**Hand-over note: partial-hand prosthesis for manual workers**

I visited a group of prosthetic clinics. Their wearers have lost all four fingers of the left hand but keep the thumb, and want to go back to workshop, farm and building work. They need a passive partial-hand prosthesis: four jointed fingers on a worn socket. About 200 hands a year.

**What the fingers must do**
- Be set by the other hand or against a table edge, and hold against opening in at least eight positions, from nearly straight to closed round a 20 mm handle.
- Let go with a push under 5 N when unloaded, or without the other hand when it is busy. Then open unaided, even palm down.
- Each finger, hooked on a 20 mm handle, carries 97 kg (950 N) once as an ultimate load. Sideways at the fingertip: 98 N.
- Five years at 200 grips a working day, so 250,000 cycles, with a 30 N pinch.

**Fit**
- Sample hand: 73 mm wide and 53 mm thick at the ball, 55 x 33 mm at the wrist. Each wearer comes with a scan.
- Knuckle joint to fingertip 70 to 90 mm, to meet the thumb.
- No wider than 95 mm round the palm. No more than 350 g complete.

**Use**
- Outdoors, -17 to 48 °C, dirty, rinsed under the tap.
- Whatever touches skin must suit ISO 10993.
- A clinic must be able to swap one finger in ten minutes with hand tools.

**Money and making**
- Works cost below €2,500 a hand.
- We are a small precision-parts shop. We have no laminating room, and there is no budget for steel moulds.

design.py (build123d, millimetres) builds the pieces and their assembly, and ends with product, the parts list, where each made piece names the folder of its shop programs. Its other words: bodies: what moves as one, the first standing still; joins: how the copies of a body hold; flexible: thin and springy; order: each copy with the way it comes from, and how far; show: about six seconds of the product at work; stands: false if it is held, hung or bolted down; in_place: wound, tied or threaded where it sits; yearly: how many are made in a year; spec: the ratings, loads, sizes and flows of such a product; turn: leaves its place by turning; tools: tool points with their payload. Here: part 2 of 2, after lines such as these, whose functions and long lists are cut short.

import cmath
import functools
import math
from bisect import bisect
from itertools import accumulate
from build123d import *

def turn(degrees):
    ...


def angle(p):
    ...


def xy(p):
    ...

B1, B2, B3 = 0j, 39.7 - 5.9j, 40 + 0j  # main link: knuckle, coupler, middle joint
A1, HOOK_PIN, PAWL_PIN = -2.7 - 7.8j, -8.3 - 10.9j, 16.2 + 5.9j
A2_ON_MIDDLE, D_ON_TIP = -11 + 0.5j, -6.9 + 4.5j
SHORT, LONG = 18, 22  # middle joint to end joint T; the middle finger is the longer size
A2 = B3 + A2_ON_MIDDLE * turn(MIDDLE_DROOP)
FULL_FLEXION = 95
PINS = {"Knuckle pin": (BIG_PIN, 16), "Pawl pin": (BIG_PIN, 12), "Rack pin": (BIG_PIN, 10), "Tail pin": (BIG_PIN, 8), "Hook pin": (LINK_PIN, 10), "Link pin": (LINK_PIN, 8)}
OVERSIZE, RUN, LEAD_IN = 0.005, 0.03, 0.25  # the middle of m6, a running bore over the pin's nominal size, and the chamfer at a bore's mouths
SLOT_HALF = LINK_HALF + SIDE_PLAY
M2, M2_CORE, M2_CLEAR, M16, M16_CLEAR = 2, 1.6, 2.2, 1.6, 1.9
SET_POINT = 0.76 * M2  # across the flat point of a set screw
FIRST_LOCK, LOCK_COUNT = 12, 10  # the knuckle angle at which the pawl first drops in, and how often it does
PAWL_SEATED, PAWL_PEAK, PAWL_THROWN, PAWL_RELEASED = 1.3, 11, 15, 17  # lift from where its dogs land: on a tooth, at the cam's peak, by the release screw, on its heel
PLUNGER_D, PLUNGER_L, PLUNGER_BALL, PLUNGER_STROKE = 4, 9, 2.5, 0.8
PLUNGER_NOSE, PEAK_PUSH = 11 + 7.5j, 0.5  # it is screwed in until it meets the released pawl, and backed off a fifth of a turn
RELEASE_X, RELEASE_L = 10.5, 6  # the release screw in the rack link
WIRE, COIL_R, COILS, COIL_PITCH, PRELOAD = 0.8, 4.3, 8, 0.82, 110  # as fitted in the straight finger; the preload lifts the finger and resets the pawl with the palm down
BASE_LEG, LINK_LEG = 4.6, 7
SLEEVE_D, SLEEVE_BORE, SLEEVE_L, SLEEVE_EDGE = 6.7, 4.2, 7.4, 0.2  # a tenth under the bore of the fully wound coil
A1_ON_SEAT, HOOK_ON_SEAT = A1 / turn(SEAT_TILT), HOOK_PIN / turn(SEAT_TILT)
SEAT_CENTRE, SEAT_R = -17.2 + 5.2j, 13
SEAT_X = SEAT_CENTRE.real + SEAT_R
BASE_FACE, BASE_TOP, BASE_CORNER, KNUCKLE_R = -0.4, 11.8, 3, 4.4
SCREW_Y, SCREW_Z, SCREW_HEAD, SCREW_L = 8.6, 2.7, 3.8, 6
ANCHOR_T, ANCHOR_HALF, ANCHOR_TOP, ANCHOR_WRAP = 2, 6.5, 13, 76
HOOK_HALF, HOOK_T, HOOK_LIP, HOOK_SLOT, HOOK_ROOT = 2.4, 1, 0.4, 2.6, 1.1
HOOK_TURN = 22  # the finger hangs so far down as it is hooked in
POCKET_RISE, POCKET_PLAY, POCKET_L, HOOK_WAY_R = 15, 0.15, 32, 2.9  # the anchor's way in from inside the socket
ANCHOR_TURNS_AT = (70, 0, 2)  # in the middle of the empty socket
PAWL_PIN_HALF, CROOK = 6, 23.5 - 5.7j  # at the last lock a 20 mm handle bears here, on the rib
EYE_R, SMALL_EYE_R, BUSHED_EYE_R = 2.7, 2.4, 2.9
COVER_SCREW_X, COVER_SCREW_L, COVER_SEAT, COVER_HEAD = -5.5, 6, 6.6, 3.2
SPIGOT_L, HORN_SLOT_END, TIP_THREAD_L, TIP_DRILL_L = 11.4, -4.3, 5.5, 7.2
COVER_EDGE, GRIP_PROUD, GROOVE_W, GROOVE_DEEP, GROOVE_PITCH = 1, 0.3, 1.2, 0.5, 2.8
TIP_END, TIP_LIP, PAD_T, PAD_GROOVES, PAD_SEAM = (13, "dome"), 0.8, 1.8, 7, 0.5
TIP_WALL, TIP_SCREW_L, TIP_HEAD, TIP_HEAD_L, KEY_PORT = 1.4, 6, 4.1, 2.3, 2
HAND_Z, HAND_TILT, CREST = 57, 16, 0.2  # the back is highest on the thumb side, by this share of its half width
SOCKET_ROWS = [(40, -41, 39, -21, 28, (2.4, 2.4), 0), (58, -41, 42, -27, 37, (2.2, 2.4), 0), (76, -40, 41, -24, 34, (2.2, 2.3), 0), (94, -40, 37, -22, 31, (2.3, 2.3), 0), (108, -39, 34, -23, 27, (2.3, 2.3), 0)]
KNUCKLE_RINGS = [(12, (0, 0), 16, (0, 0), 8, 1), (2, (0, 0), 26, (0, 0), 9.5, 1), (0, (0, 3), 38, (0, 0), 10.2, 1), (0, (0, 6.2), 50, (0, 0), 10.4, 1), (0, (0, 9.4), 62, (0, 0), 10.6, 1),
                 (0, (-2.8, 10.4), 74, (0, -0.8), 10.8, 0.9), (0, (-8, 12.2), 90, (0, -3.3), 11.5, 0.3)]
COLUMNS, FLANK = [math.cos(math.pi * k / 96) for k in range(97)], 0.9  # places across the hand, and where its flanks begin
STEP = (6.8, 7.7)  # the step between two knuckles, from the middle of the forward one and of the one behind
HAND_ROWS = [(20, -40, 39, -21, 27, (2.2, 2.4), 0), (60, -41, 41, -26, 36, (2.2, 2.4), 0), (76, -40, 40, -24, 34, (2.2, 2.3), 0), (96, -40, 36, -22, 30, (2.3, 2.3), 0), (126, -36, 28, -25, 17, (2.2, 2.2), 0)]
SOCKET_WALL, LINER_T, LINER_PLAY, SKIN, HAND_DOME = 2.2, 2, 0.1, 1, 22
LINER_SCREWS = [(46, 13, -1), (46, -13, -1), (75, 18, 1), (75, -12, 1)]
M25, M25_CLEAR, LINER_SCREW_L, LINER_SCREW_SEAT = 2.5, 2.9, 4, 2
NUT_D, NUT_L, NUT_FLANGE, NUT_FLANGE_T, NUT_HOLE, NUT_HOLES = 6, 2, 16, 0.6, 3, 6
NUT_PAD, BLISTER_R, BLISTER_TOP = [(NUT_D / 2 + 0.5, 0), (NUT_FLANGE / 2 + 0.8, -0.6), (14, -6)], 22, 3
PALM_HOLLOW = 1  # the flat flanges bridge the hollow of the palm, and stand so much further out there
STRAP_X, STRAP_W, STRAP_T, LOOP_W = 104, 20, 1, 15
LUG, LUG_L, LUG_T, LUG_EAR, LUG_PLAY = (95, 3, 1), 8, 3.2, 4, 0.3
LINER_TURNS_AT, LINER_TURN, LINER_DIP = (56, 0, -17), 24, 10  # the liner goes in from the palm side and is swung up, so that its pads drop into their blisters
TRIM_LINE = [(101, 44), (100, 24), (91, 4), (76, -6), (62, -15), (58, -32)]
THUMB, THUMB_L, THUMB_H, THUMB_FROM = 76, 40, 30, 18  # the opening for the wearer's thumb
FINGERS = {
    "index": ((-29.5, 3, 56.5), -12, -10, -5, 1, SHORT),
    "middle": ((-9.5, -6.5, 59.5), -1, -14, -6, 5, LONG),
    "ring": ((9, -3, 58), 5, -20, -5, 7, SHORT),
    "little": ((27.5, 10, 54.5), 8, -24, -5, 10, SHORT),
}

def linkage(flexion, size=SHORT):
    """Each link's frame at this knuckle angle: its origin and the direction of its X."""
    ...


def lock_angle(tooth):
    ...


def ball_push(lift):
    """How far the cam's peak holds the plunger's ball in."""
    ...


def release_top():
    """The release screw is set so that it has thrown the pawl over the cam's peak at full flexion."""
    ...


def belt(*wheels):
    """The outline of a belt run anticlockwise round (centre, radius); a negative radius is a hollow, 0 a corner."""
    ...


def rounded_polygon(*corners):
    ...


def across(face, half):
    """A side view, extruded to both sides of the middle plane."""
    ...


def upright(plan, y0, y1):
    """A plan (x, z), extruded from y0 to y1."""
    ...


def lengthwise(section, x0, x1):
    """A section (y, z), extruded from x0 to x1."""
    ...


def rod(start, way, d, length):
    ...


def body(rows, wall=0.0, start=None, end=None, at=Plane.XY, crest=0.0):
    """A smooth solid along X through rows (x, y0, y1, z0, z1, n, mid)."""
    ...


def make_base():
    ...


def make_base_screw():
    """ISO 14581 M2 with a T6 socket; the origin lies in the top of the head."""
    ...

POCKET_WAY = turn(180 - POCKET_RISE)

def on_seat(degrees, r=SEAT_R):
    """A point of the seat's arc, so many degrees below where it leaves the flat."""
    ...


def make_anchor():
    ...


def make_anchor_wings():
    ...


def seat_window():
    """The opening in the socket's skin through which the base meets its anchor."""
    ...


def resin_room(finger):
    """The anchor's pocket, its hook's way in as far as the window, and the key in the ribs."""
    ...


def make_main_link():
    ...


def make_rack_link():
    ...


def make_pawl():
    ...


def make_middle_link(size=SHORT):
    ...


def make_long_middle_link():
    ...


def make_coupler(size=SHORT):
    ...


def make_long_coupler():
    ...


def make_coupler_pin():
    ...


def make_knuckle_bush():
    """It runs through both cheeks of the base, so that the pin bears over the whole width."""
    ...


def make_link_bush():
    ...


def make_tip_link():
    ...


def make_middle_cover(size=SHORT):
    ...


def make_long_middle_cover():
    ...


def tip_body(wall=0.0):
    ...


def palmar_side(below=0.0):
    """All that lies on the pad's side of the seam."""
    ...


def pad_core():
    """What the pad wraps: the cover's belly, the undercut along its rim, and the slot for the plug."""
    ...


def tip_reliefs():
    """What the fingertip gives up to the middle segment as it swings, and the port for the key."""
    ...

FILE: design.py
def make_tip_cover():
    seat, (rear, *reliefs) = SPIGOT_L + TIP_WALL, tip_reliefs()
    with BuildPart() as cover:
        add(tip_body())
        add(rear, mode=Mode.SUBTRACT)
        fillet([e for e in cover.edges().filter_by(GeomType.BSPLINE) if e.bounding_box().max.X < 2], TIP_LIP)
        add(palmar_side(-PAD_SEAM) - tip_body(GROOVE_DEEP), mode=Mode.SUBTRACT)  # the seam along the pad is a groove
        add(palmar_side() - pad_core(), mode=Mode.SUBTRACT)
        add(reliefs, mode=Mode.SUBTRACT)
        y = EYE_R + 0.1
        add(across(rounded_polygon((-9, -y), (SPIGOT_L, -y), (SPIGOT_L, y), (1, y), (-3.6, 6.9), (-9, 6.9)), SLOT_HALF), mode=Mode.SUBTRACT)
        for d, x0, x1 in ((M2_CLEAR, seat - TIP_SCREW_L - 0.3, seat), (TIP_HEAD, seat, seat + TIP_HEAD_L)):  # the screw drops in from the palmar side and is then captive
            add(lengthwise(belt((0j, d / 2), (-9 + 0j, d / 2)), x0, x1), mode=Mode.SUBTRACT)
    return cover.part


def pad_skin():
    """The fingertip's outer body with the grooves of its tread."""
    grooves = [across(belt((complex(x, -2), GROOVE_W / 2), (complex(x + 2.6, -10), GROOVE_W / 2)), 10) for x in (1.6 + k * GROOVE_PITCH for k in range(PAD_GROOVES))]
    return tip_body().cut(Compound(grooves) - tip_body(GROOVE_DEEP))


def make_tip_pad():
    with BuildPart() as pad:
        add(pad_skin())
        add(palmar_side(), mode=Mode.INTERSECT)
        add(pad_core(), mode=Mode.SUBTRACT)
        add(tip_reliefs(), mode=Mode.SUBTRACT)
    return pad.part


# ---- Return spring and its sleeve
def spring_path(flexion):
    """Tip of the leg under the base's window, start and end of the coil, tip of the leg under the bridge."""
    turns = COILS + flexion / 360
    z, out = turns * COIL_PITCH / 2, turn(-flexion)
    return [(-BASE_LEG, COIL_R, z), (0, COIL_R, z), (*xy(COIL_R * 1j * out), -z), (*xy(complex(LINK_LEG, COIL_R) * out), -z)]


def make_return_spring(flexion):
    """One spring for all fingers, drawn wound as far as its finger is bent; its coils keep their diameter."""
    tail, start, end, head = spring_path(flexion)
    with BuildPart() as spring:
        coil = Edge.make_helix(COIL_PITCH, 2 * start[2], COIL_R).moved(Pos(0, 0, start[2]) * Rot(0, 0, 90) * Rot(180, 0, 0))
        with BuildSketch(Plane(start, z_dir=coil % 0)):
            Circle(WIRE / 2)
        sweep(path=coil, is_frenet=True)
        for cut, (a, b) in zip(spring.faces().filter_by(GeomType.PLANE).sort_by(Axis.Z), ((end, head), (start, tail))):
            extrude(cut, math.dist(a, b), dir=Vector(b) - Vector(a))
    return spring.part


def make_index_spring():
    return make_return_spring(flexion("index"))


def make_middle_spring():
    return make_return_spring(flexion("middle"))


def make_ring_spring():
    return make_return_spring(flexion("ring"))


def make_little_spring():
    return make_return_spring(flexion("little"))


def make_spring_sleeve():
    with BuildPart() as sleeve:
        Cylinder(SLEEVE_D / 2, SLEEVE_L)
        Hole(SLEEVE_BORE / 2)
        chamfer(sleeve.edges().filter_by(GeomType.CIRCLE), SLEEVE_EDGE)
    return sleeve.part


# ---- Bought parts
def make_pin(d, length):
    """ISO 8734."""
    with BuildPart() as pin:
        Cylinder((d + OVERSIZE) / 2, length, align=(Align.CENTER, Align.CENTER, Align.MIN))
        chamfer(pin.edges().filter_by(GeomType.CIRCLE), 0.1 * d)
    return pin.part


def make_set_screw(length):
    """ISO 4026 M2."""
    with BuildPart() as screw:
        Cylinder(M2 / 2, length, align=(Align.CENTER, Align.CENTER, Align.MAX))
        chamfer(screw.edges().sort_by(Axis.Z)[0], (M2 - SET_POINT) / 2)
        with BuildSketch():
            RegularPolygon(0.45, 6, major_radius=False)
        extrude(amount=-1.5, mode=Mode.SUBTRACT)
    return screw.part


def make_tip_screw():
    """ISO 4762 M2."""
    with BuildPart() as screw:
        Cylinder(1.9, M2, align=(Align.CENTER, Align.CENTER, Align.MIN))
        Cylinder(M2 / 2, TIP_SCREW_L, align=(Align.CENTER, Align.CENTER, Align.MAX))
        chamfer(screw.edges().filter_by(GeomType.CIRCLE).sort_by(Axis.Z)[::3], 0.2)
        with BuildSketch(Plane.XY.offset(M2)):
            RegularPolygon(0.75, 6, major_radius=False)
        extrude(amount=-1.1, mode=Mode.SUBTRACT)
    return screw.part


def make_button_screw(d, length, head, high, key):
    """ISO 7380, or like it below M2.5."""
    r, rim, crown, tip = d / 2, head / 2, 0.63 * key, 0.12 * d
    with BuildPart() as screw:
        with BuildSketch(Plane.XZ):
            with BuildLine():
                Polyline((crown, high), (0, high), (0, -length), (r - tip, -length), (r, tip - length), (r, 0), (rim, 0), (rim, 0.2))
                RadiusArc((rim, 0.2), (crown, high), -0.62 * head)
            make_face()
        revolve(axis=Axis.Z)
        with BuildSketch(Plane.XY.offset(high)):
            RegularPolygon(key / 2, 6, major_radius=False)
        extrude(amount=-0.65 * high, mode=Mode.SUBTRACT)
    return screw.part


def make_liner_nut(bored=True):
    """It is primed, and the silicone runs through the holes of its flange, so that it can't turn or pull out; its thread is plugged in the mould."""
    with BuildPart() as nut:
        with Locations((0, 0, -NUT_L)):
            for d, length in ((NUT_FLANGE, NUT_FLANGE_T), (NUT_D, NUT_L)):
                Cylinder(d / 2, length, align=(Align.CENTER, Align.CENTER, Align.MIN))
        with PolarLocations((NUT_FLANGE + NUT_D) / 4, NUT_HOLES):
            Hole(NUT_HOLE / 2)
        if bored:
            Hole(M25 / 2)
    return nut.part


def make_plunger_body():
    r = PLUNGER_BALL / 2
    lip = 0.12 * r
    mouth = math.sqrt(r * r - (r - PLUNGER_STROKE - lip) ** 2) + 0.02
    with BuildPart() as plunger:
        with Locations((0, 0, -PLUNGER_L / 2)):
            Cylinder(PLUNGER_D / 2, PLUNGER_L)
        chamfer(plunger.edges().filter_by(GeomType.CIRCLE), 0.08 * PLUNGER_D)
        with Locations((0, 0, -lip / 2)):
            Cylinder(mouth, lip, mode=Mode.SUBTRACT)  # rolled in, keeps the ball
        with Locations((0, 0, -lip - 0.3 * PLUNGER_L)):
            Cylinder(r + 0.05, 0.6 * PLUNGER_L, mode=Mode.SUBTRACT)  # room for the spring
        with Locations((0, 0, 0.35 - PLUNGER_L)):
            Box(2 * PLUNGER_D, 0.6, 0.7, mode=Mode.SUBTRACT)
    return plunger.part


def make_plunger_ball():
    with BuildPart() as ball:
        with Locations((0, 0, PLUNGER_STROKE - PLUNGER_BALL / 2)):
            Sphere(PLUNGER_BALL / 2)
    return ball.part


# ---- Placing
HAND = Pos(0, 0, HAND_Z) * Rot(0, 0, 90) * Rot(0, HAND_TILT, 0)


def mount(finger):
    knuckle, splay, pitch, roll = FINGERS[finger][:4]
    return Pos(*knuckle) * Rot(0, 0, splay - 90) * Rot(0, pitch, 0) * Rot(90 + roll, 0, 0)


def flexion(finger):
    return lock_angle(FINGERS[finger][4])


def frame(finger, link):
    origin, way = linkage(flexion(finger), FINGERS[finger][5])[link]
    return mount(finger) * Pos(*xy(origin)) * Rot(0, 0, angle(way))


# ---- Socket and liner
def seat_in_hand(finger):
    return HAND.inverse() * frame(finger, "seat")


def knuckle_line(p, reach, step):
    """A line across the hand through the point p of each seat, stepping smoothly from finger to finger."""
    seats = [seat_in_hand(finger) for finger in FINGERS]
    rails = [((seat * Pos(*xy(p))).position, Plane(seat).z_dir) for seat in seats]
    middles, points = [at.Y for at, _ in rails], []
    for u in COLUMNS:
        y = (middles[0] + middles[-1]) / 2 + u * ((middles[0] - middles[-1]) / 2 + reach)
        point, *others = [at + way * ((y - at.Y) / way.Y) for at, way in rails]
        for n, other in enumerate(others):
            first, last = (step * s for s in (STEP if seats[n].position.X < seats[n + 1].position.X else STEP[::-1]))
            t = min(max((middles[n] - first - y) / (middles[n] - first - middles[n + 1] - last), 0), 1)
            point += (other - point) * (t * t * (3 - 2 * t))
        points.append(point)
    return points


def knuckle_ring(over, under, reach, step):
    """The upper and the lower half of an outline round the knuckles, closed at both flanks."""
    lines = [knuckle_line(p, reach, step) for p in (over, under)]
    full = [math.sqrt(1 - max((abs(u) - FLANK) / (1 - FLANK), 0) ** 2) for u in COLUMNS]
    return [[(a + b) / 2 + (a - b) / 2 * s for a, b, s in zip(own, other, full)] for own, other in (lines, lines[::-1])]


def hand_ring(x, y0, y1, z0, z1, n, mid):
    """The upper and the lower half of an outline round the hand."""
    halves = [(z, shift, [(1 - abs(u) ** power) ** (1 / power) for u in COLUMNS]) for z, power, shift in zip((z1, z0), n, (CREST, 0))]
    return [[Vector(x, (y0 + y1) / 2 + (u + shift * r * r) * (y1 - y0) / 2, mid + (z - mid) * r) for u, r in zip(COLUMNS, rises)] for z, shift, rises in halves]


def socket_body():
    """One smooth skin from the knuckles to the wrist."""
    skin = SEAT_R + SKIN
    rings = [knuckle_ring(on_seat(max(over, 0), skin) + complex(*up), on_seat(under, skin) + complex(*down), reach, step) for over, up, under, down, reach, step in KNUCKLE_RINGS]
    rings += [hand_ring(*row) for row in SOCKET_ROWS]
    cut = [[[a + (b - a) * t for a, b in zip(p, q)] for p, q in zip(near, far)] for near, far in zip(rings, rings[1:]) for t in (0.25, 0.75)]
    halves = [[Edge.make_spline(half, parameters=list(range(len(COLUMNS)))) for half in ring] for ring in (rings[0], *cut[1:-1], rings[-1])]
    sides = Shell.make_loft([Wire(ring) for ring in halves])
    return Solid(Shell([*sides.faces(), Face.make_surface_from_curves(*halves[0]), Face(Wire(halves[-1]))]))


@functools.cache
def hand_body(wall):
    return body(HAND_ROWS, wall, start=(HAND_DOME, "dome"), crest=CREST)


def liner_outside():
    return hand_body(SOCKET_WALL + LINER_PLAY)


def liner_inside():
    """The wearer's hand."""
    return hand_body(SOCKET_WALL + LINER_PLAY + LINER_T)


@functools.cache
def on_liner(x, y, side):
    """A frame on the liner's back (1) or palm (-1); Z points outward, X toward the wrist."""
    at, normal = max(liner_outside().find_intersection_points(Axis((x, y, 0), (0, 0, side))), key=lambda hit: side * hit[0].Z)
    return Location(Plane(at, x_dir=Vector(0, side, 0).cross(normal), z_dir=normal))


def liner_seats():
    """Where the liner's nuts bear inside the socket."""
    return [on_liner(x, y, side) * Pos(0, 0, NUT_L + (PALM_HOLLOW if side < 0 else 0)) for x, y, side in LINER_SCREWS]

def nut_pad(play=0.0):
    """The silicone round a nut, flush with its face."""
    side = [(0, 0), *[(r + play, z + play * (z < 0)) for r, z in NUT_PAD], (0, NUT_PAD[-1][1])]
    return Solid.revolve(Face(Wire.make_polygon([(r, 0, z) for r, z in side])), 360, Axis.Z)


def on_lug(side, width):
    """A side view, extruded across the lug."""
    return upright(side, -width / 2, width / 2).moved(on_liner(*LUG))


def lug_bar(grow=0.0):
    """The two wheels of the bar's section; the loop passes between it and the liner."""
    return [(complex(s * (LUG_L - LUG_T) / 2, STRAP_T + LUG_PLAY + LUG_T / 2), LUG_T / 2 + grow) for s in (1, -1)]


def thumb_opening(grow=0.0, open_to=0.0):
    r = THUMB_H / 2 + grow
    return upright(belt((complex(THUMB - (THUMB_L - THUMB_H) / 2, 0), r), (complex(THUMB + (THUMB_L - THUMB_H) / 2 + open_to, 0), r)), THUMB_FROM - grow, 60)


def make_socket():
    trim = Edge.make_spline([Vector(p) for p in TRIM_LINE])
    corners = [TRIM_LINE[-1], (140, TRIM_LINE[-1][1]), (140, TRIM_LINE[0][1]), TRIM_LINE[0]]
    with BuildPart() as socket:
        add(socket_body())
        add([Solid.make_sphere(BLISTER_R, angle1=30).moved(seat * Pos(0, 0, BLISTER_TOP - BLISTER_R)) for seat in liner_seats()])
        add(upright(Face(Wire([trim, *[Edge.make_line(a, b) for a, b in zip(corners, corners[1:])]])), -60, 60), mode=Mode.SUBTRACT)
        add(on_lug(belt(*lug_bar(), (-16 - 2j, 1), (2.4 - 3j, 1.6)), LOOP_W + 2 * (LUG_PLAY + LUG_EAR)))
        add(on_lug(rounded_polygon((-LUG_L / 2 - 3, -5), (12, -5), (12, 8), (-LUG_L / 2 - 3, 8)) - belt(*lug_bar()), LOOP_W + 2 * LUG_PLAY), mode=Mode.SUBTRACT)
        add(hand_body(SOCKET_WALL), mode=Mode.SUBTRACT)
        add(thumb_opening(3, 30), mode=Mode.SUBTRACT)
        for finger in FINGERS:
            for cut in (resin_room(finger), seat_window()):
                add(cut.moved(seat_in_hand(finger)), mode=Mode.SUBTRACT)
        add([nut_pad(LINER_PLAY).moved(seat) for seat in liner_seats()], mode=Mode.SUBTRACT)
        with Locations(*liner_seats()), Locations((0, 0, LINER_SCREW_SEAT + 3)):
            CounterBoreHole(M25_CLEAR / 2, 2.7, 3, depth=6)  # ISO 7380 M2.5
    return socket.part


def make_potting():
    # A waxed lamination dummy on the base screws draws each anchor against the socket's skin and shuts window, hook and slots; a waxed model of the hand forms the smooth back
    screws = [rod((SEAT_X + 1, SCREW_Y, side * SCREW_Z), (-1, 0, 0), M2_CLEAR, ANCHOR_T + 2) for side in (1, -1)]
    with BuildPart() as potting:
        add([resin_room(finger).moved(seat_in_hand(finger)) for finger in FINGERS])
        add(hand_body(SOCKET_WALL), mode=Mode.SUBTRACT)
        add([nut_pad(LINER_PLAY).moved(seat) for seat in liner_seats()], mode=Mode.SUBTRACT)
        for buried in (make_anchor(), make_anchor_wings(), *screws):
            add([buried.moved(seat_in_hand(finger)) for finger in FINGERS], mode=Mode.SUBTRACT)
    return max(potting.solids(), key=lambda s: s.volume)


def liner_shape():
    """The liner before it is hollowed."""
    with BuildPart() as outside:
        add(liner_outside())
        add([nut_pad().moved(seat) for seat in liner_seats()])
        add(thumb_opening(), mode=Mode.SUBTRACT)
        with Locations((HAND_ROWS[-1][0] + 4, 0, 0)):
            Box(10, 100, 100, mode=Mode.SUBTRACT)
    return outside.part


def make_liner():
    """It cushions the hand and closes round wrist and thumb."""
    with BuildPart() as liner:
        add(liner_shape())
        add(liner_inside(), mode=Mode.SUBTRACT)
        add([make_liner_nut(bored=False).moved(seat) for seat in liner_seats()], mode=Mode.SUBTRACT)
    return liner.part


def strap_band(layers):
    """The wrist with so many layers of strap on it."""
    return hand_body(SOCKET_WALL + LINER_PLAY - layers * STRAP_T) & Solid.make_box(STRAP_W, 100, 100, Plane((STRAP_X, -50, -50)))


def make_wrist_strap():
    """Drawn closed: its ends lap over half the girth, on the side of thumb and back."""
    single = Solid.make_box(STRAP_W + 2, 100, 50, Plane((STRAP_X - 1, -50, -55))).moved(Rot(-45, 0, 0))
    with BuildPart() as strap:
        add(strap_band(2))
        add(single - hand_body(SOCKET_WALL + LINER_PLAY - STRAP_T), mode=Mode.SUBTRACT)
        add(liner_outside(), mode=Mode.SUBTRACT)
    return strap.part


def make_strap_loop():
    """It is folded round the lug's bar, and both its ends are sewn across the strap."""
    edge, end = ((on_liner(*LUG).inverse() * on_liner(x, *LUG[1:]) * Pos(0, 0, 2.5 * STRAP_T)).position for x in (STRAP_X + 1, STRAP_X + STRAP_W - 3))
    edge, end = complex(edge.X, edge.Z), complex(end.X, end.Z)
    outer, inner = lug_bar(STRAP_T + 0.1), lug_bar(0.1)
    with BuildPart() as loop:
        add([on_lug(side, LOOP_W) for side in (belt(*outer, (edge, 1.5 * STRAP_T)), belt((edge, 1.5 * STRAP_T), (end, 1.5 * STRAP_T)))])
        add(on_lug(belt(*inner, inner[0], (edge - 1.5 + 0.5j, 0)), LOOP_W), mode=Mode.SUBTRACT)
        add(strap_band(2), mode=Mode.SUBTRACT)
    return loop.part


# ---- Copies
SIZES = {size: [finger for finger in FINGERS if FINGERS[finger][5] == size] for size in (SHORT, LONG)}
ALONG_X, ALONG_Y = Rot(0, 90, 0), Rot(-90, 0, 0)  # a part's axis Z laid along X or Y


def places(link, *points, fingers=FINGERS):
    """For each finger, the frames at these points of one of its links."""
    return [frame(finger, link) * Pos(*xy(p)) for finger in fingers for p in points or (0j,)]


def centred(place, pin):
    return place * Pos(0, 0, -pin.bounding_box().size.Z / 2) * pin


def point(finger, link, p, z=0.0):
    return list((frame(finger, link) * Pos(*xy(p), z)).position)


def way(finger, link, p, z=0.0):
    return [b - a for a, b in zip(point(finger, link, 0j), point(finger, link, p, z))]


def copies(finger):
    """The names of one finger's copies, by piece."""
    n, size = list(FINGERS).index(finger) + 1, FINGERS[finger][5]
    names = {piece: f"{piece}-{n}" for piece in ("Anchor", "Anchor wings", "Base", "Main link", "Rack link", "Pawl", "Tip link", "Tip cover", "Tip pad", "Spring sleeve", "Plunger body",
                                                 "Plunger ball", "Knuckle bush", "Knuckle pin", "Pawl pin", "Rack pin", "Tail pin", "Hook pin", "Release screw", "Cover screw", "Tip screw")}
    for piece in ("Middle link", "Middle cover", "Coupler"):
        names[piece] = f"{piece if size == SHORT else 'Long ' + piece.lower()}-{SIZES[size].index(finger) + 1}"
    names.update({"B3": f"Link pin-{2 * n - 1}", "T": f"Link pin-{2 * n}", "B3 bush": f"Link bush-{2 * n - 1}", "T bush": f"Link bush-{2 * n}"})
    names.update({"B2": f"Coupler pin-{n}", "D": f"Coupler pin-{n + len(FINGERS)}", "Screw 1": f"Base screw-{2 * n - 1}", "Screw 2": f"Base screw-{2 * n}"})
    return {**names, "Spring": f"{finger.capitalize()} spring-1"}


def mechanism(finger):
    """One finger's share of the product's lists."""
    c, bent, size = copies(finger), flexion(finger), FINGERS[finger][5]
    bend, lift = way(finger, "base", 0j, -1), way(finger, "base", 0j, 1)
    main, rack, middle, coupler, tip, pawl, ball = (f"{finger} {part}" for part in ("main link", "rack", "middle link", "coupler", "tip", "pawl", "ball"))
    members = {main: ["Main link", "Knuckle pin", "Pawl pin", "B2", "B3 bush", "Plunger body"], rack: ["Rack link", "Release screw"], middle: ["Middle link", "Tail pin", "B3", "T", "Middle cover", "Cover screw"],
               coupler: ["Coupler"], tip: ["Tip link", "D", "T bush", "Tip cover", "Tip pad", "Tip screw"], pawl: ["Pawl"], ball: ["Plunger ball"]}
    pressed = {"Main link": ["Knuckle pin", "Pawl pin", "B2", "B3 bush"], "Base": ["Rack pin", "Hook pin", "Knuckle bush"], "Middle link": ["Tail pin", "B3", "T"], "Tip link": ["D", "T bush"]}
    tail, _, _, head = spring_path(bent)
    push = ball_push(PAWL_SEATED)

    def hinge(name, on, moves, link, p, axis=bend, **more):
        return {"name": f"{finger} {name}", "type": "hinge", "on": on, "moves": moves, "at": point(finger, link, p), "axis": axis, **more}

    return {
        "bodies": [(name, [c[piece] for piece in pieces]) for name, pieces in members.items()],
        "joins": [[c[pin], c[link], "press"] for link, pins in pressed.items() for pin in pins] + [
            [c["Anchor wings"], c["Anchor"], "braze"],  # in the vacuum furnace that hardens the anchor
            [c["Anchor"], "Socket-1", "glue"], ["Potting-1", c["Anchor"], "glue"],  # epoxy
            [c["Hook pin"], c["Anchor"], "linked"],  # the base hangs in the anchor's hook, which takes the pull
            [c["Tip pad"], c["Tip cover"], "snap"]],  # the rim keys into the undercut; it is also bedded in silicone adhesive on primed nylon, as common glue would not hold
        "joints": [hinge("knuckle", "socket", main, "base", B1, range=[-bent, FULL_FLEXION - bent], holds_by=[c["Pawl"], c["Rack link"]]),  # the pawl holds against straightening, and only the spring against bending
                   hinge("middle joint", main, middle, "main", B3), hinge("end joint", middle, tip, "tip", 0j),
                   hinge("rack pivot", "socket", rack, "base", A1), hinge("coupler pivot", main, coupler, "main", B2),
                   hinge("lever", main, pawl, "main", PAWL_PIN, lift, range=[-PAWL_SEATED, PAWL_RELEASED - PAWL_SEATED]),
                   {"name": f"{finger} plunger", "type": "slide", "on": main, "moves": ball, "at": point(finger, "main", PLUNGER_NOSE), "axis": way(finger, "main", -1 + 0j), "range": [-push, PLUNGER_STROKE - push]}],
        "loops": [{"between": [rack, middle], "at": point(finger, "rack", A2), "axis": bend}, {"between": [coupler, tip], "at": point(finger, "tip", D_ON_TIP), "axis": bend}],
        "followers": [{"joint": f"{finger} lever", "between": [c["Pawl"], c["Rack link"], c["Release screw"]], "toward": -1},
                      {"joint": f"{finger} plunger", "between": [c["Plunger ball"], c["Pawl"]], "toward": -1}],
        "stops": [{"joint": f"{finger} knuckle", "at": -bent, "between": [c["Middle link"], c["Main link"]]},  # the tail's flats on the shoulders
                  {"joint": f"{finger} knuckle", "at": FULL_FLEXION - bent, "between": [c["Base"], c["Main link"]]}],  # the fork's ledges on the base's foot
        "springs": [{"copy": c["Spring"], "from": ["socket", point(finger, "base", complex(*tail[:2]), tail[2])], "to": [main, point(finger, "base", complex(*head[:2]), head[2])]}],
    }


def assembly_steps(finger):
    """The anchor's steps, the finger's own at the factory, and those that hang it on the socket."""
    c = copies(finger)

    def put(piece, link, p, z=0.0, travel=25):
        return {"put": [c.get(name, name) for name in piece.split(" + ")], "from": way(finger, link, p, z), "travel": travel}

    def pins(*names):
        return [put(name, "base", 0j, 1, 20) for name in names]

    def group(name, first, *steps):
        return {"group": f"{finger} {name}", "steps": [{"put": [c[first]]}, *steps]}

    unhook = turn(angle(HOOK_ON_SEAT - SEAT_CENTRE) - 90)
    start, inside = (Vector(point(finger, "seat", p)) for p in (0j, POCKET_WAY * (POCKET_L + 10)))
    middle = inside + (HAND * Pos(*ANCHOR_TURNS_AT)).position - Vector(point(finger, "seat", SEAT_CENTRE + POCKET_WAY * (POCKET_L + 10)))
    anchor = [group("anchor", "Anchor", put("Anchor wings", "seat", turn(135))),
              {"put": [f"@{finger} anchor"], "path": [list(inside - start), list(middle - inside), list(Plane(HAND).x_dir * 90)]}]
    # The spring goes in part wound, held by a fixture, and is wound on as the base swings to its place, and the finger is bent to reach the base screws; these steps leave both as drawn
    factory = group("finger", "Main link", *pins("B3 bush"),
                    group("rack", "Rack link", put("Release screw", "rack", -1j)), put(f"@{finger} rack", "rack", turn(-160), travel=50),
                    put("Pawl", "main", turn(100)), *pins("Pawl pin"), put("Plunger body + Plunger ball", "main", -1 + 0j),
                    put("Coupler", "coupler", 1 + 0j), *pins("B2"), put("Middle link", "coupler", 1 + 0j, travel=40), *pins("B3", "Tail pin"),
                    group("tip link", "Tip link", *pins("T bush")), put(f"@{finger} tip link", "tip", 1 + 0j), *pins("T", "D"),
                    group("base", "Base", *pins("Hook pin"), group("spring", "Spring", put("Spring sleeve", "base", 0j, 1)), put(f"@{finger} spring", "seat", 1 + 0j), *pins("Knuckle bush")),
                    put(f"@{finger} base", "seat", -1 + 0j), *pins("Knuckle pin", "Rack pin"),
                    put("Middle cover", "middle", 1j), put("Cover screw", "middle", 1j),
                    group("tip", "Tip cover", put("Tip screw", "tip", -1j), put("Tip pad", "tip", -1j)), put(f"@{finger} tip", "tip", 1 + 0j))
    clinic = [{"put": [f"@{finger} finger"], "turn": {"at": point(finger, "seat", HOOK_ON_SEAT), "axis": way(finger, "seat", 0j, -1), "angle": HOOK_TURN},
               "path": [*[way(finger, "seat", move * unhook) for move in (HOOK_LIP + 0.6, 0.75 + 0.75j, 6j)], way(finger, "base", 60 + 0j)]},
              {"put": [c["Screw 1"], c["Screw 2"]], "path": [way(finger, "seat", SCREW_L + 0.2 + 0j), way(finger, "seat", 30j)]}]
    return anchor, [factory], clinic


def gathered(key):
    return [entry for finger in FINGERS for entry in mechanism(finger)[key]]


def knuckles(**angles):
    return {f"{finger} knuckle": angles.get(finger, angles.get("all")) - flexion(finger) for finger in FINGERS}


if __name__ == "__main__":
    base, main_link, rack_link, pawl, tip_link = make_base(), make_main_link(), make_rack_link(), make_pawl(), make_tip_link()
    middle_link, middle_cover, coupler, tip_cover, tip_pad = make_middle_link(), make_middle_cover(), make_coupler(), make_tip_cover(), make_tip_pad()
    anchor, wings, sleeve, coupler_pin = make_anchor(), make_anchor_wings(), make_spring_sleeve(), make_coupler_pin()
    knuckle_bush, link_bush = make_knuckle_bush(), make_link_bush()
    plunger, ball, base_screw, tip_screw, set_screw = make_plunger_body(), make_plunger_ball(), make_base_screw(), make_tip_screw(), make_set_screw(RELEASE_L)
    knuckle_pin, pawl_pin, rack_pin, tail_pin, hook_pin, link_pin = (make_pin(d, length) for d, length in PINS.values())
    liner_nut, liner_screw, cover_screw = make_liner_nut(), make_button_screw(M25, LINER_SCREW_L, 4.7, 1.4, 1.5), make_button_screw(M16, COVER_SCREW_L, 2.9, 0.8, 0.9)
    assembly = Compound(children=[
        HAND * make_socket(),  # Socket-1
        HAND * make_liner(),  # Liner-1
        HAND * make_wrist_strap(),  # Wrist strap-1
        HAND * make_strap_loop(),  # Strap loop-1
        *[HAND * seat * liner_nut for seat in liner_seats()],  # Liner nut
        *[HAND * seat * Pos(0, 0, LINER_SCREW_SEAT) * liner_screw for seat in liner_seats()],  # Liner screw
        *[place * anchor for place in places("seat")],  # Anchor
        *[place * wings for place in places("seat")],  # Anchor wings
        HAND * make_potting(),  # Potting-1
        *[place * base for place in places("seat")],  # Base
        *[place * Pos(0, 0, z) * ALONG_X * base_screw for place in places("seat", complex(BASE_FACE, SCREW_Y)) for z in (SCREW_Z, -SCREW_Z)],  # Base screw
        *[centred(place, hook_pin) for place in places("base", HOOK_PIN)],  # Hook pin
        *[centred(place, rack_pin) for place in places("base", A1)],  # Rack pin
        *[place * main_link for place in places("main")],  # Main link
        *[centred(place, knuckle_pin) for place in places("main")],  # Knuckle pin
        *[place * knuckle_bush for place in places("base")],  # Knuckle bush
        *[place * sleeve for place in places("base")],  # Spring sleeve
        frame("index", "base") * make_index_spring(),  # Index spring-1
        frame("middle", "base") * make_middle_spring(),  # Middle spring-1
        frame("ring", "base") * make_ring_spring(),  # Ring spring-1
        frame("little", "base") * make_little_spring(),  # Little spring-1
        *[place * rack_link for place in places("rack")],  # Rack link
        *[place * Rot(90, 0, 0) * set_screw for place in places("rack", complex(RELEASE_X, release_top() - RELEASE_L))],  # Release screw
        *[place * pawl for place in places("pawl")],  # Pawl
        *[centred(place, pawl_pin) for place in places("main", PAWL_PIN)],  # Pawl pin
        *[place * ALONG_X * plunger for place in places("main", PLUNGER_NOSE)],  # Plunger body
        *[place * ALONG_X * ball for place in places("main", PLUNGER_NOSE - ball_push(PAWL_SEATED))],  # Plunger ball
        *[place * middle_link for place in places("middle", fingers=SIZES[SHORT])],  # Middle link
        *[place * middle_cover for place in places("middle", fingers=SIZES[SHORT])],  # Middle cover
        *[place * coupler for place in places("coupler", fingers=SIZES[SHORT])],  # Coupler
        frame("middle", "middle") * make_long_middle_link(),  # Long middle link-1
        frame("middle", "middle") * make_long_middle_cover(),  # Long middle cover-1
        frame("middle", "coupler") * make_long_coupler(),  # Long coupler-1
        *[centred(place, tail_pin) for place in places("middle", A2_ON_MIDDLE)],  # Tail pin
        *[centred(place, link_pin) for finger in FINGERS for place in places("middle", 0j, FINGERS[finger][5] + 0j, fingers=[finger])],  # Link pin
        *[place * link_bush for pair in zip(places("main", B3), places("tip")) for place in pair],  # Link bush
        *[centred(place, coupler_pin) for place in places("main", B2) + places("tip", D_ON_TIP)],  # Coupler pin
        *[place * ALONG_Y * cover_screw for place in places("middle", complex(COVER_SCREW_X, COVER_SEAT))],  # Cover screw
        *[place * tip_link for place in places("tip")],  # Tip link
        *[place * tip_cover for place in places("tip")],  # Tip cover
        *[place * tip_pad for place in places("tip")],  # Tip pad
        *[place * ALONG_X * tip_screw for place in places("tip", SPIGOT_L + TIP_WALL + 0j)],  # Tip screw
    ])


def thread(male, d, pitch, z0, z1):
    return [{"male": male, "d": d, "pitch": pitch, "from": [0, 0, z0], "to": [0, 0, z1]}]


ALUMINIUM, STEEL, PLUNGER = "aluminium 7075-T6", "stainless steel 420", "ball plunger M4 x 9, slot, stainless, light spring, 1 to 3 N, thread lock"
STEPS = [assembly_steps(finger) for finger in FINGERS]
NUTS = [(n, Plane(HAND * seat).z_dir) for n, seat in enumerate(liner_seats(), 1)]
product = {
    "name": "Partial-hand prosthesis with four ratcheting fingers",
    "yearly": 200,
    "pieces": {
        "Socket": {"folder": "socket", "material": "PA12", "finish": "gloss black paint"},
        "Liner": {"folder": "liner", "material": "silicone", "finish": "black rubber"},
        "Anchor": {"folder": "anchor", "material": STEEL, "finish": "stainless steel"},
        "Anchor wings": {"folder": "anchor_wings", "material": "stainless steel 316", "finish": "stainless steel"},
        "Base": {"folder": "base", "material": ALUMINIUM, "finish": "aluminium"},
        "Main link": {"folder": "main_link", "material": ALUMINIUM, "finish": "#d6d6c8 anodised aluminium"},
        "Rack link": {"folder": "rack_link", "material": STEEL, "finish": "#857a6c steel"},
        "Pawl": {"folder": "pawl", "material": STEEL, "finish": "#57504a steel"},
        "Middle link": {"folder": "middle_link", "material": ALUMINIUM, "finish": "aluminium"},
        "Long middle link": {"folder": "long_middle_link", "material": ALUMINIUM, "finish": "aluminium"},
        "Coupler": {"folder": "coupler", "material": "stainless steel 316", "finish": "stainless steel"},
        "Long coupler": {"folder": "long_coupler", "material": "stainless steel 316", "finish": "stainless steel"},
        "Coupler pin": {"folder": "coupler_pin", "material": STEEL, "finish": "stainless steel"},
        "Tip link": {"folder": "tip_link", "material": ALUMINIUM, "finish": "aluminium"},
        "Middle cover": {"folder": "middle_cover", "material": "PA12", "finish": "#1c1d22 plastic"},
        "Long middle cover": {"folder": "long_middle_cover", "material": "PA12", "finish": "#1c1d22 plastic"},
        "Tip cover": {"folder": "tip_cover", "material": "PA12", "finish": "#1c1d22 plastic"},
        "Tip pad": {"folder": "tip_pad", "material": "silicone", "finish": "black rubber"},
        "Knuckle bush": {"folder": "knuckle_bush", "material": "phosphor bronze", "finish": "bronze"},
        "Link bush": {"folder": "link_bush", "material": "phosphor bronze", "finish": "bronze"},
        "Spring sleeve": {"folder": "spring_sleeve", "material": "acetal (POM)", "finish": "black plastic"},
        # The four springs are one part, stress-relieved after coiling; each is listed by itself because each is drawn wound to its finger's angle
        **{f"{finger.capitalize()} spring": {"folder": f"{finger}_spring", "material": "stainless spring steel 301", "finish": "#a08c74 steel", "flexible": True} for finger in FINGERS},
        "Potting": {"bought": "filled epoxy resin", "material": "epoxy", "finish": "black plastic"},  # bought as a liquid, and drawn as it has set
        "Plunger body": {"bought": PLUNGER, "material": "stainless steel", "finish": "stainless steel", "grams": 0.67, "threads": thread(True, PLUNGER_D, 0.7, -PLUNGER_L, 0)},
        "Plunger ball": {"bought": PLUNGER, "material": "hardened stainless steel", "finish": "stainless steel", "grams": 0.064},
        "Base screw": {"bought": "countersunk screw ISO 14581 M2 x 6, T6, stainless, thread lock", "material": "stainless steel", "finish": "stainless steel", "grams": 0.17,
                       "threads": thread(True, M2, 0.4, -1.2, -SCREW_L)},
        "Cover screw": {"bought": "button head screw M1.6 x 6, 0.9 key, stainless, thread lock", "material": "stainless steel", "finish": "blackened steel", "grams": 0.12,
                        "threads": thread(True, M16, 0.35, 0, -COVER_SCREW_L)},
        "Liner screw": {"bought": "ISO7380 M2.5x4, thread lock", "material": "stainless steel", "finish": "blackened steel"},
        "Liner nut": {"bought": "bonding nut M2.5, perforated flange 16, stainless", "material": "stainless steel", "finish": "stainless steel", "grams": 1, "threads": thread(False, M25, 0.45, 0, -NUT_L)},
        "Wrist strap": {"bought": "back-to-back hook-and-loop tape 20 x 1, 270 long", "material": "fabric", "finish": "black fabric", "grams": 3, "flexible": True},
        "Strap loop": {"bought": "polyester webbing 15 x 1, 70 long", "material": "webbing", "finish": "black fabric", "grams": 0.7, "flexible": True},
        "Release screw": {"bought": "ISO4026 M2x6, thread lock", "material": "stainless steel", "finish": "stainless steel"},
        "Tip screw": {"bought": "ISO4762 M2x6, thread lock", "material": "stainless steel", "finish": "stainless steel"},
        **{name: {"bought": f"hardened dowel pin {d} m6 x {length}, martensitic stainless, ISO 8734, set with retaining compound", "material": "hardened stainless steel", "finish": "stainless steel",
                  "grams": round(7.7e-3 * math.pi * d * d / 4 * length, 2)} for name, (d, length) in PINS.items()},
    },
    "bodies": {"socket": ["Socket-1"], **dict(gathered("bodies"))},
    "joins": [*gathered("joins"), ["Potting-1", "Socket-1", "glue"], *[["Liner-1", f"Liner nut-{n}", "overmould"] for n, _ in NUTS],
              ["Strap loop-1", "Wrist strap-1", "sew"]],  # sewn shut, the loop is captive on the lug's bar
    **{key: gathered(key) for key in ("joints", "loops", "followers", "stops", "springs")},
    "order": [{"put": ["Socket-1"]}, *[step for anchor_steps, _, _ in STEPS for step in anchor_steps], {"put": ["Potting-1"], "in_place": "poured"},
              {"group": "liner", "steps": [{"put": [f"Liner nut-{n}" for n, _ in NUTS]}, {"put": ["Liner-1"], "from": list(-Plane(HAND).x_dir), "travel": 100}]},
              {"put": ["@liner"], "turn": {"at": list((HAND * Pos(*LINER_TURNS_AT)).position), "axis": list(Plane(HAND).y_dir), "angle": LINER_TURN}, "path": [list(Plane(HAND * Rot(0, LINER_DIP, 0)).x_dir * 90)]},
              *[{"put": [f"Liner screw-{n}"], "from": list(out), "travel": 15} for n, out in NUTS],
              {"put": ["Strap loop-1"], "in_place": "threaded"}, {"put": ["Wrist strap-1"], "in_place": "wound"},
              *[step for _, own, clinic in STEPS for step in own + clinic]],
    "show": [{"move": knuckles(all=lock_angle(LOCK_COUNT)), "seconds": 1.5},
             {"move": knuckles(all=FULL_FLEXION), "seconds": 0.7}, {"move": knuckles(all=0), "seconds": 0.8},
             {"move": knuckles(all=0, index=lock_angle(5), middle=lock_angle(5)), "seconds": 1.2},
             {"move": knuckles(index=lock_angle(5), middle=lock_angle(6), ring=lock_angle(7), little=lock_angle(9)), "seconds": 1.8}],
    "stands": False,  # it is worn
    "tools": [{"on": copies("little")["Main link"], "at": point("little", "main", CROOK), "payload_kg": 97}],
    "spec": {"grams": 304,
             "celsius": [-17, 48], "use": "held, outdoor",  # worn on the hand, and washed with it
             "loads": [{"on": copies("little")["Main link"], "newtons": 950, "way": way("little", "base", 1 + 0j), "at": point("little", "main", CROOK)},  # as a hook
                       {"on": copies("index")["Tip link"], "newtons": 98, "way": way("index", "base", 0j, -1), "at": point("index", "tip", SPIGOT_L + 0j)}]},
}
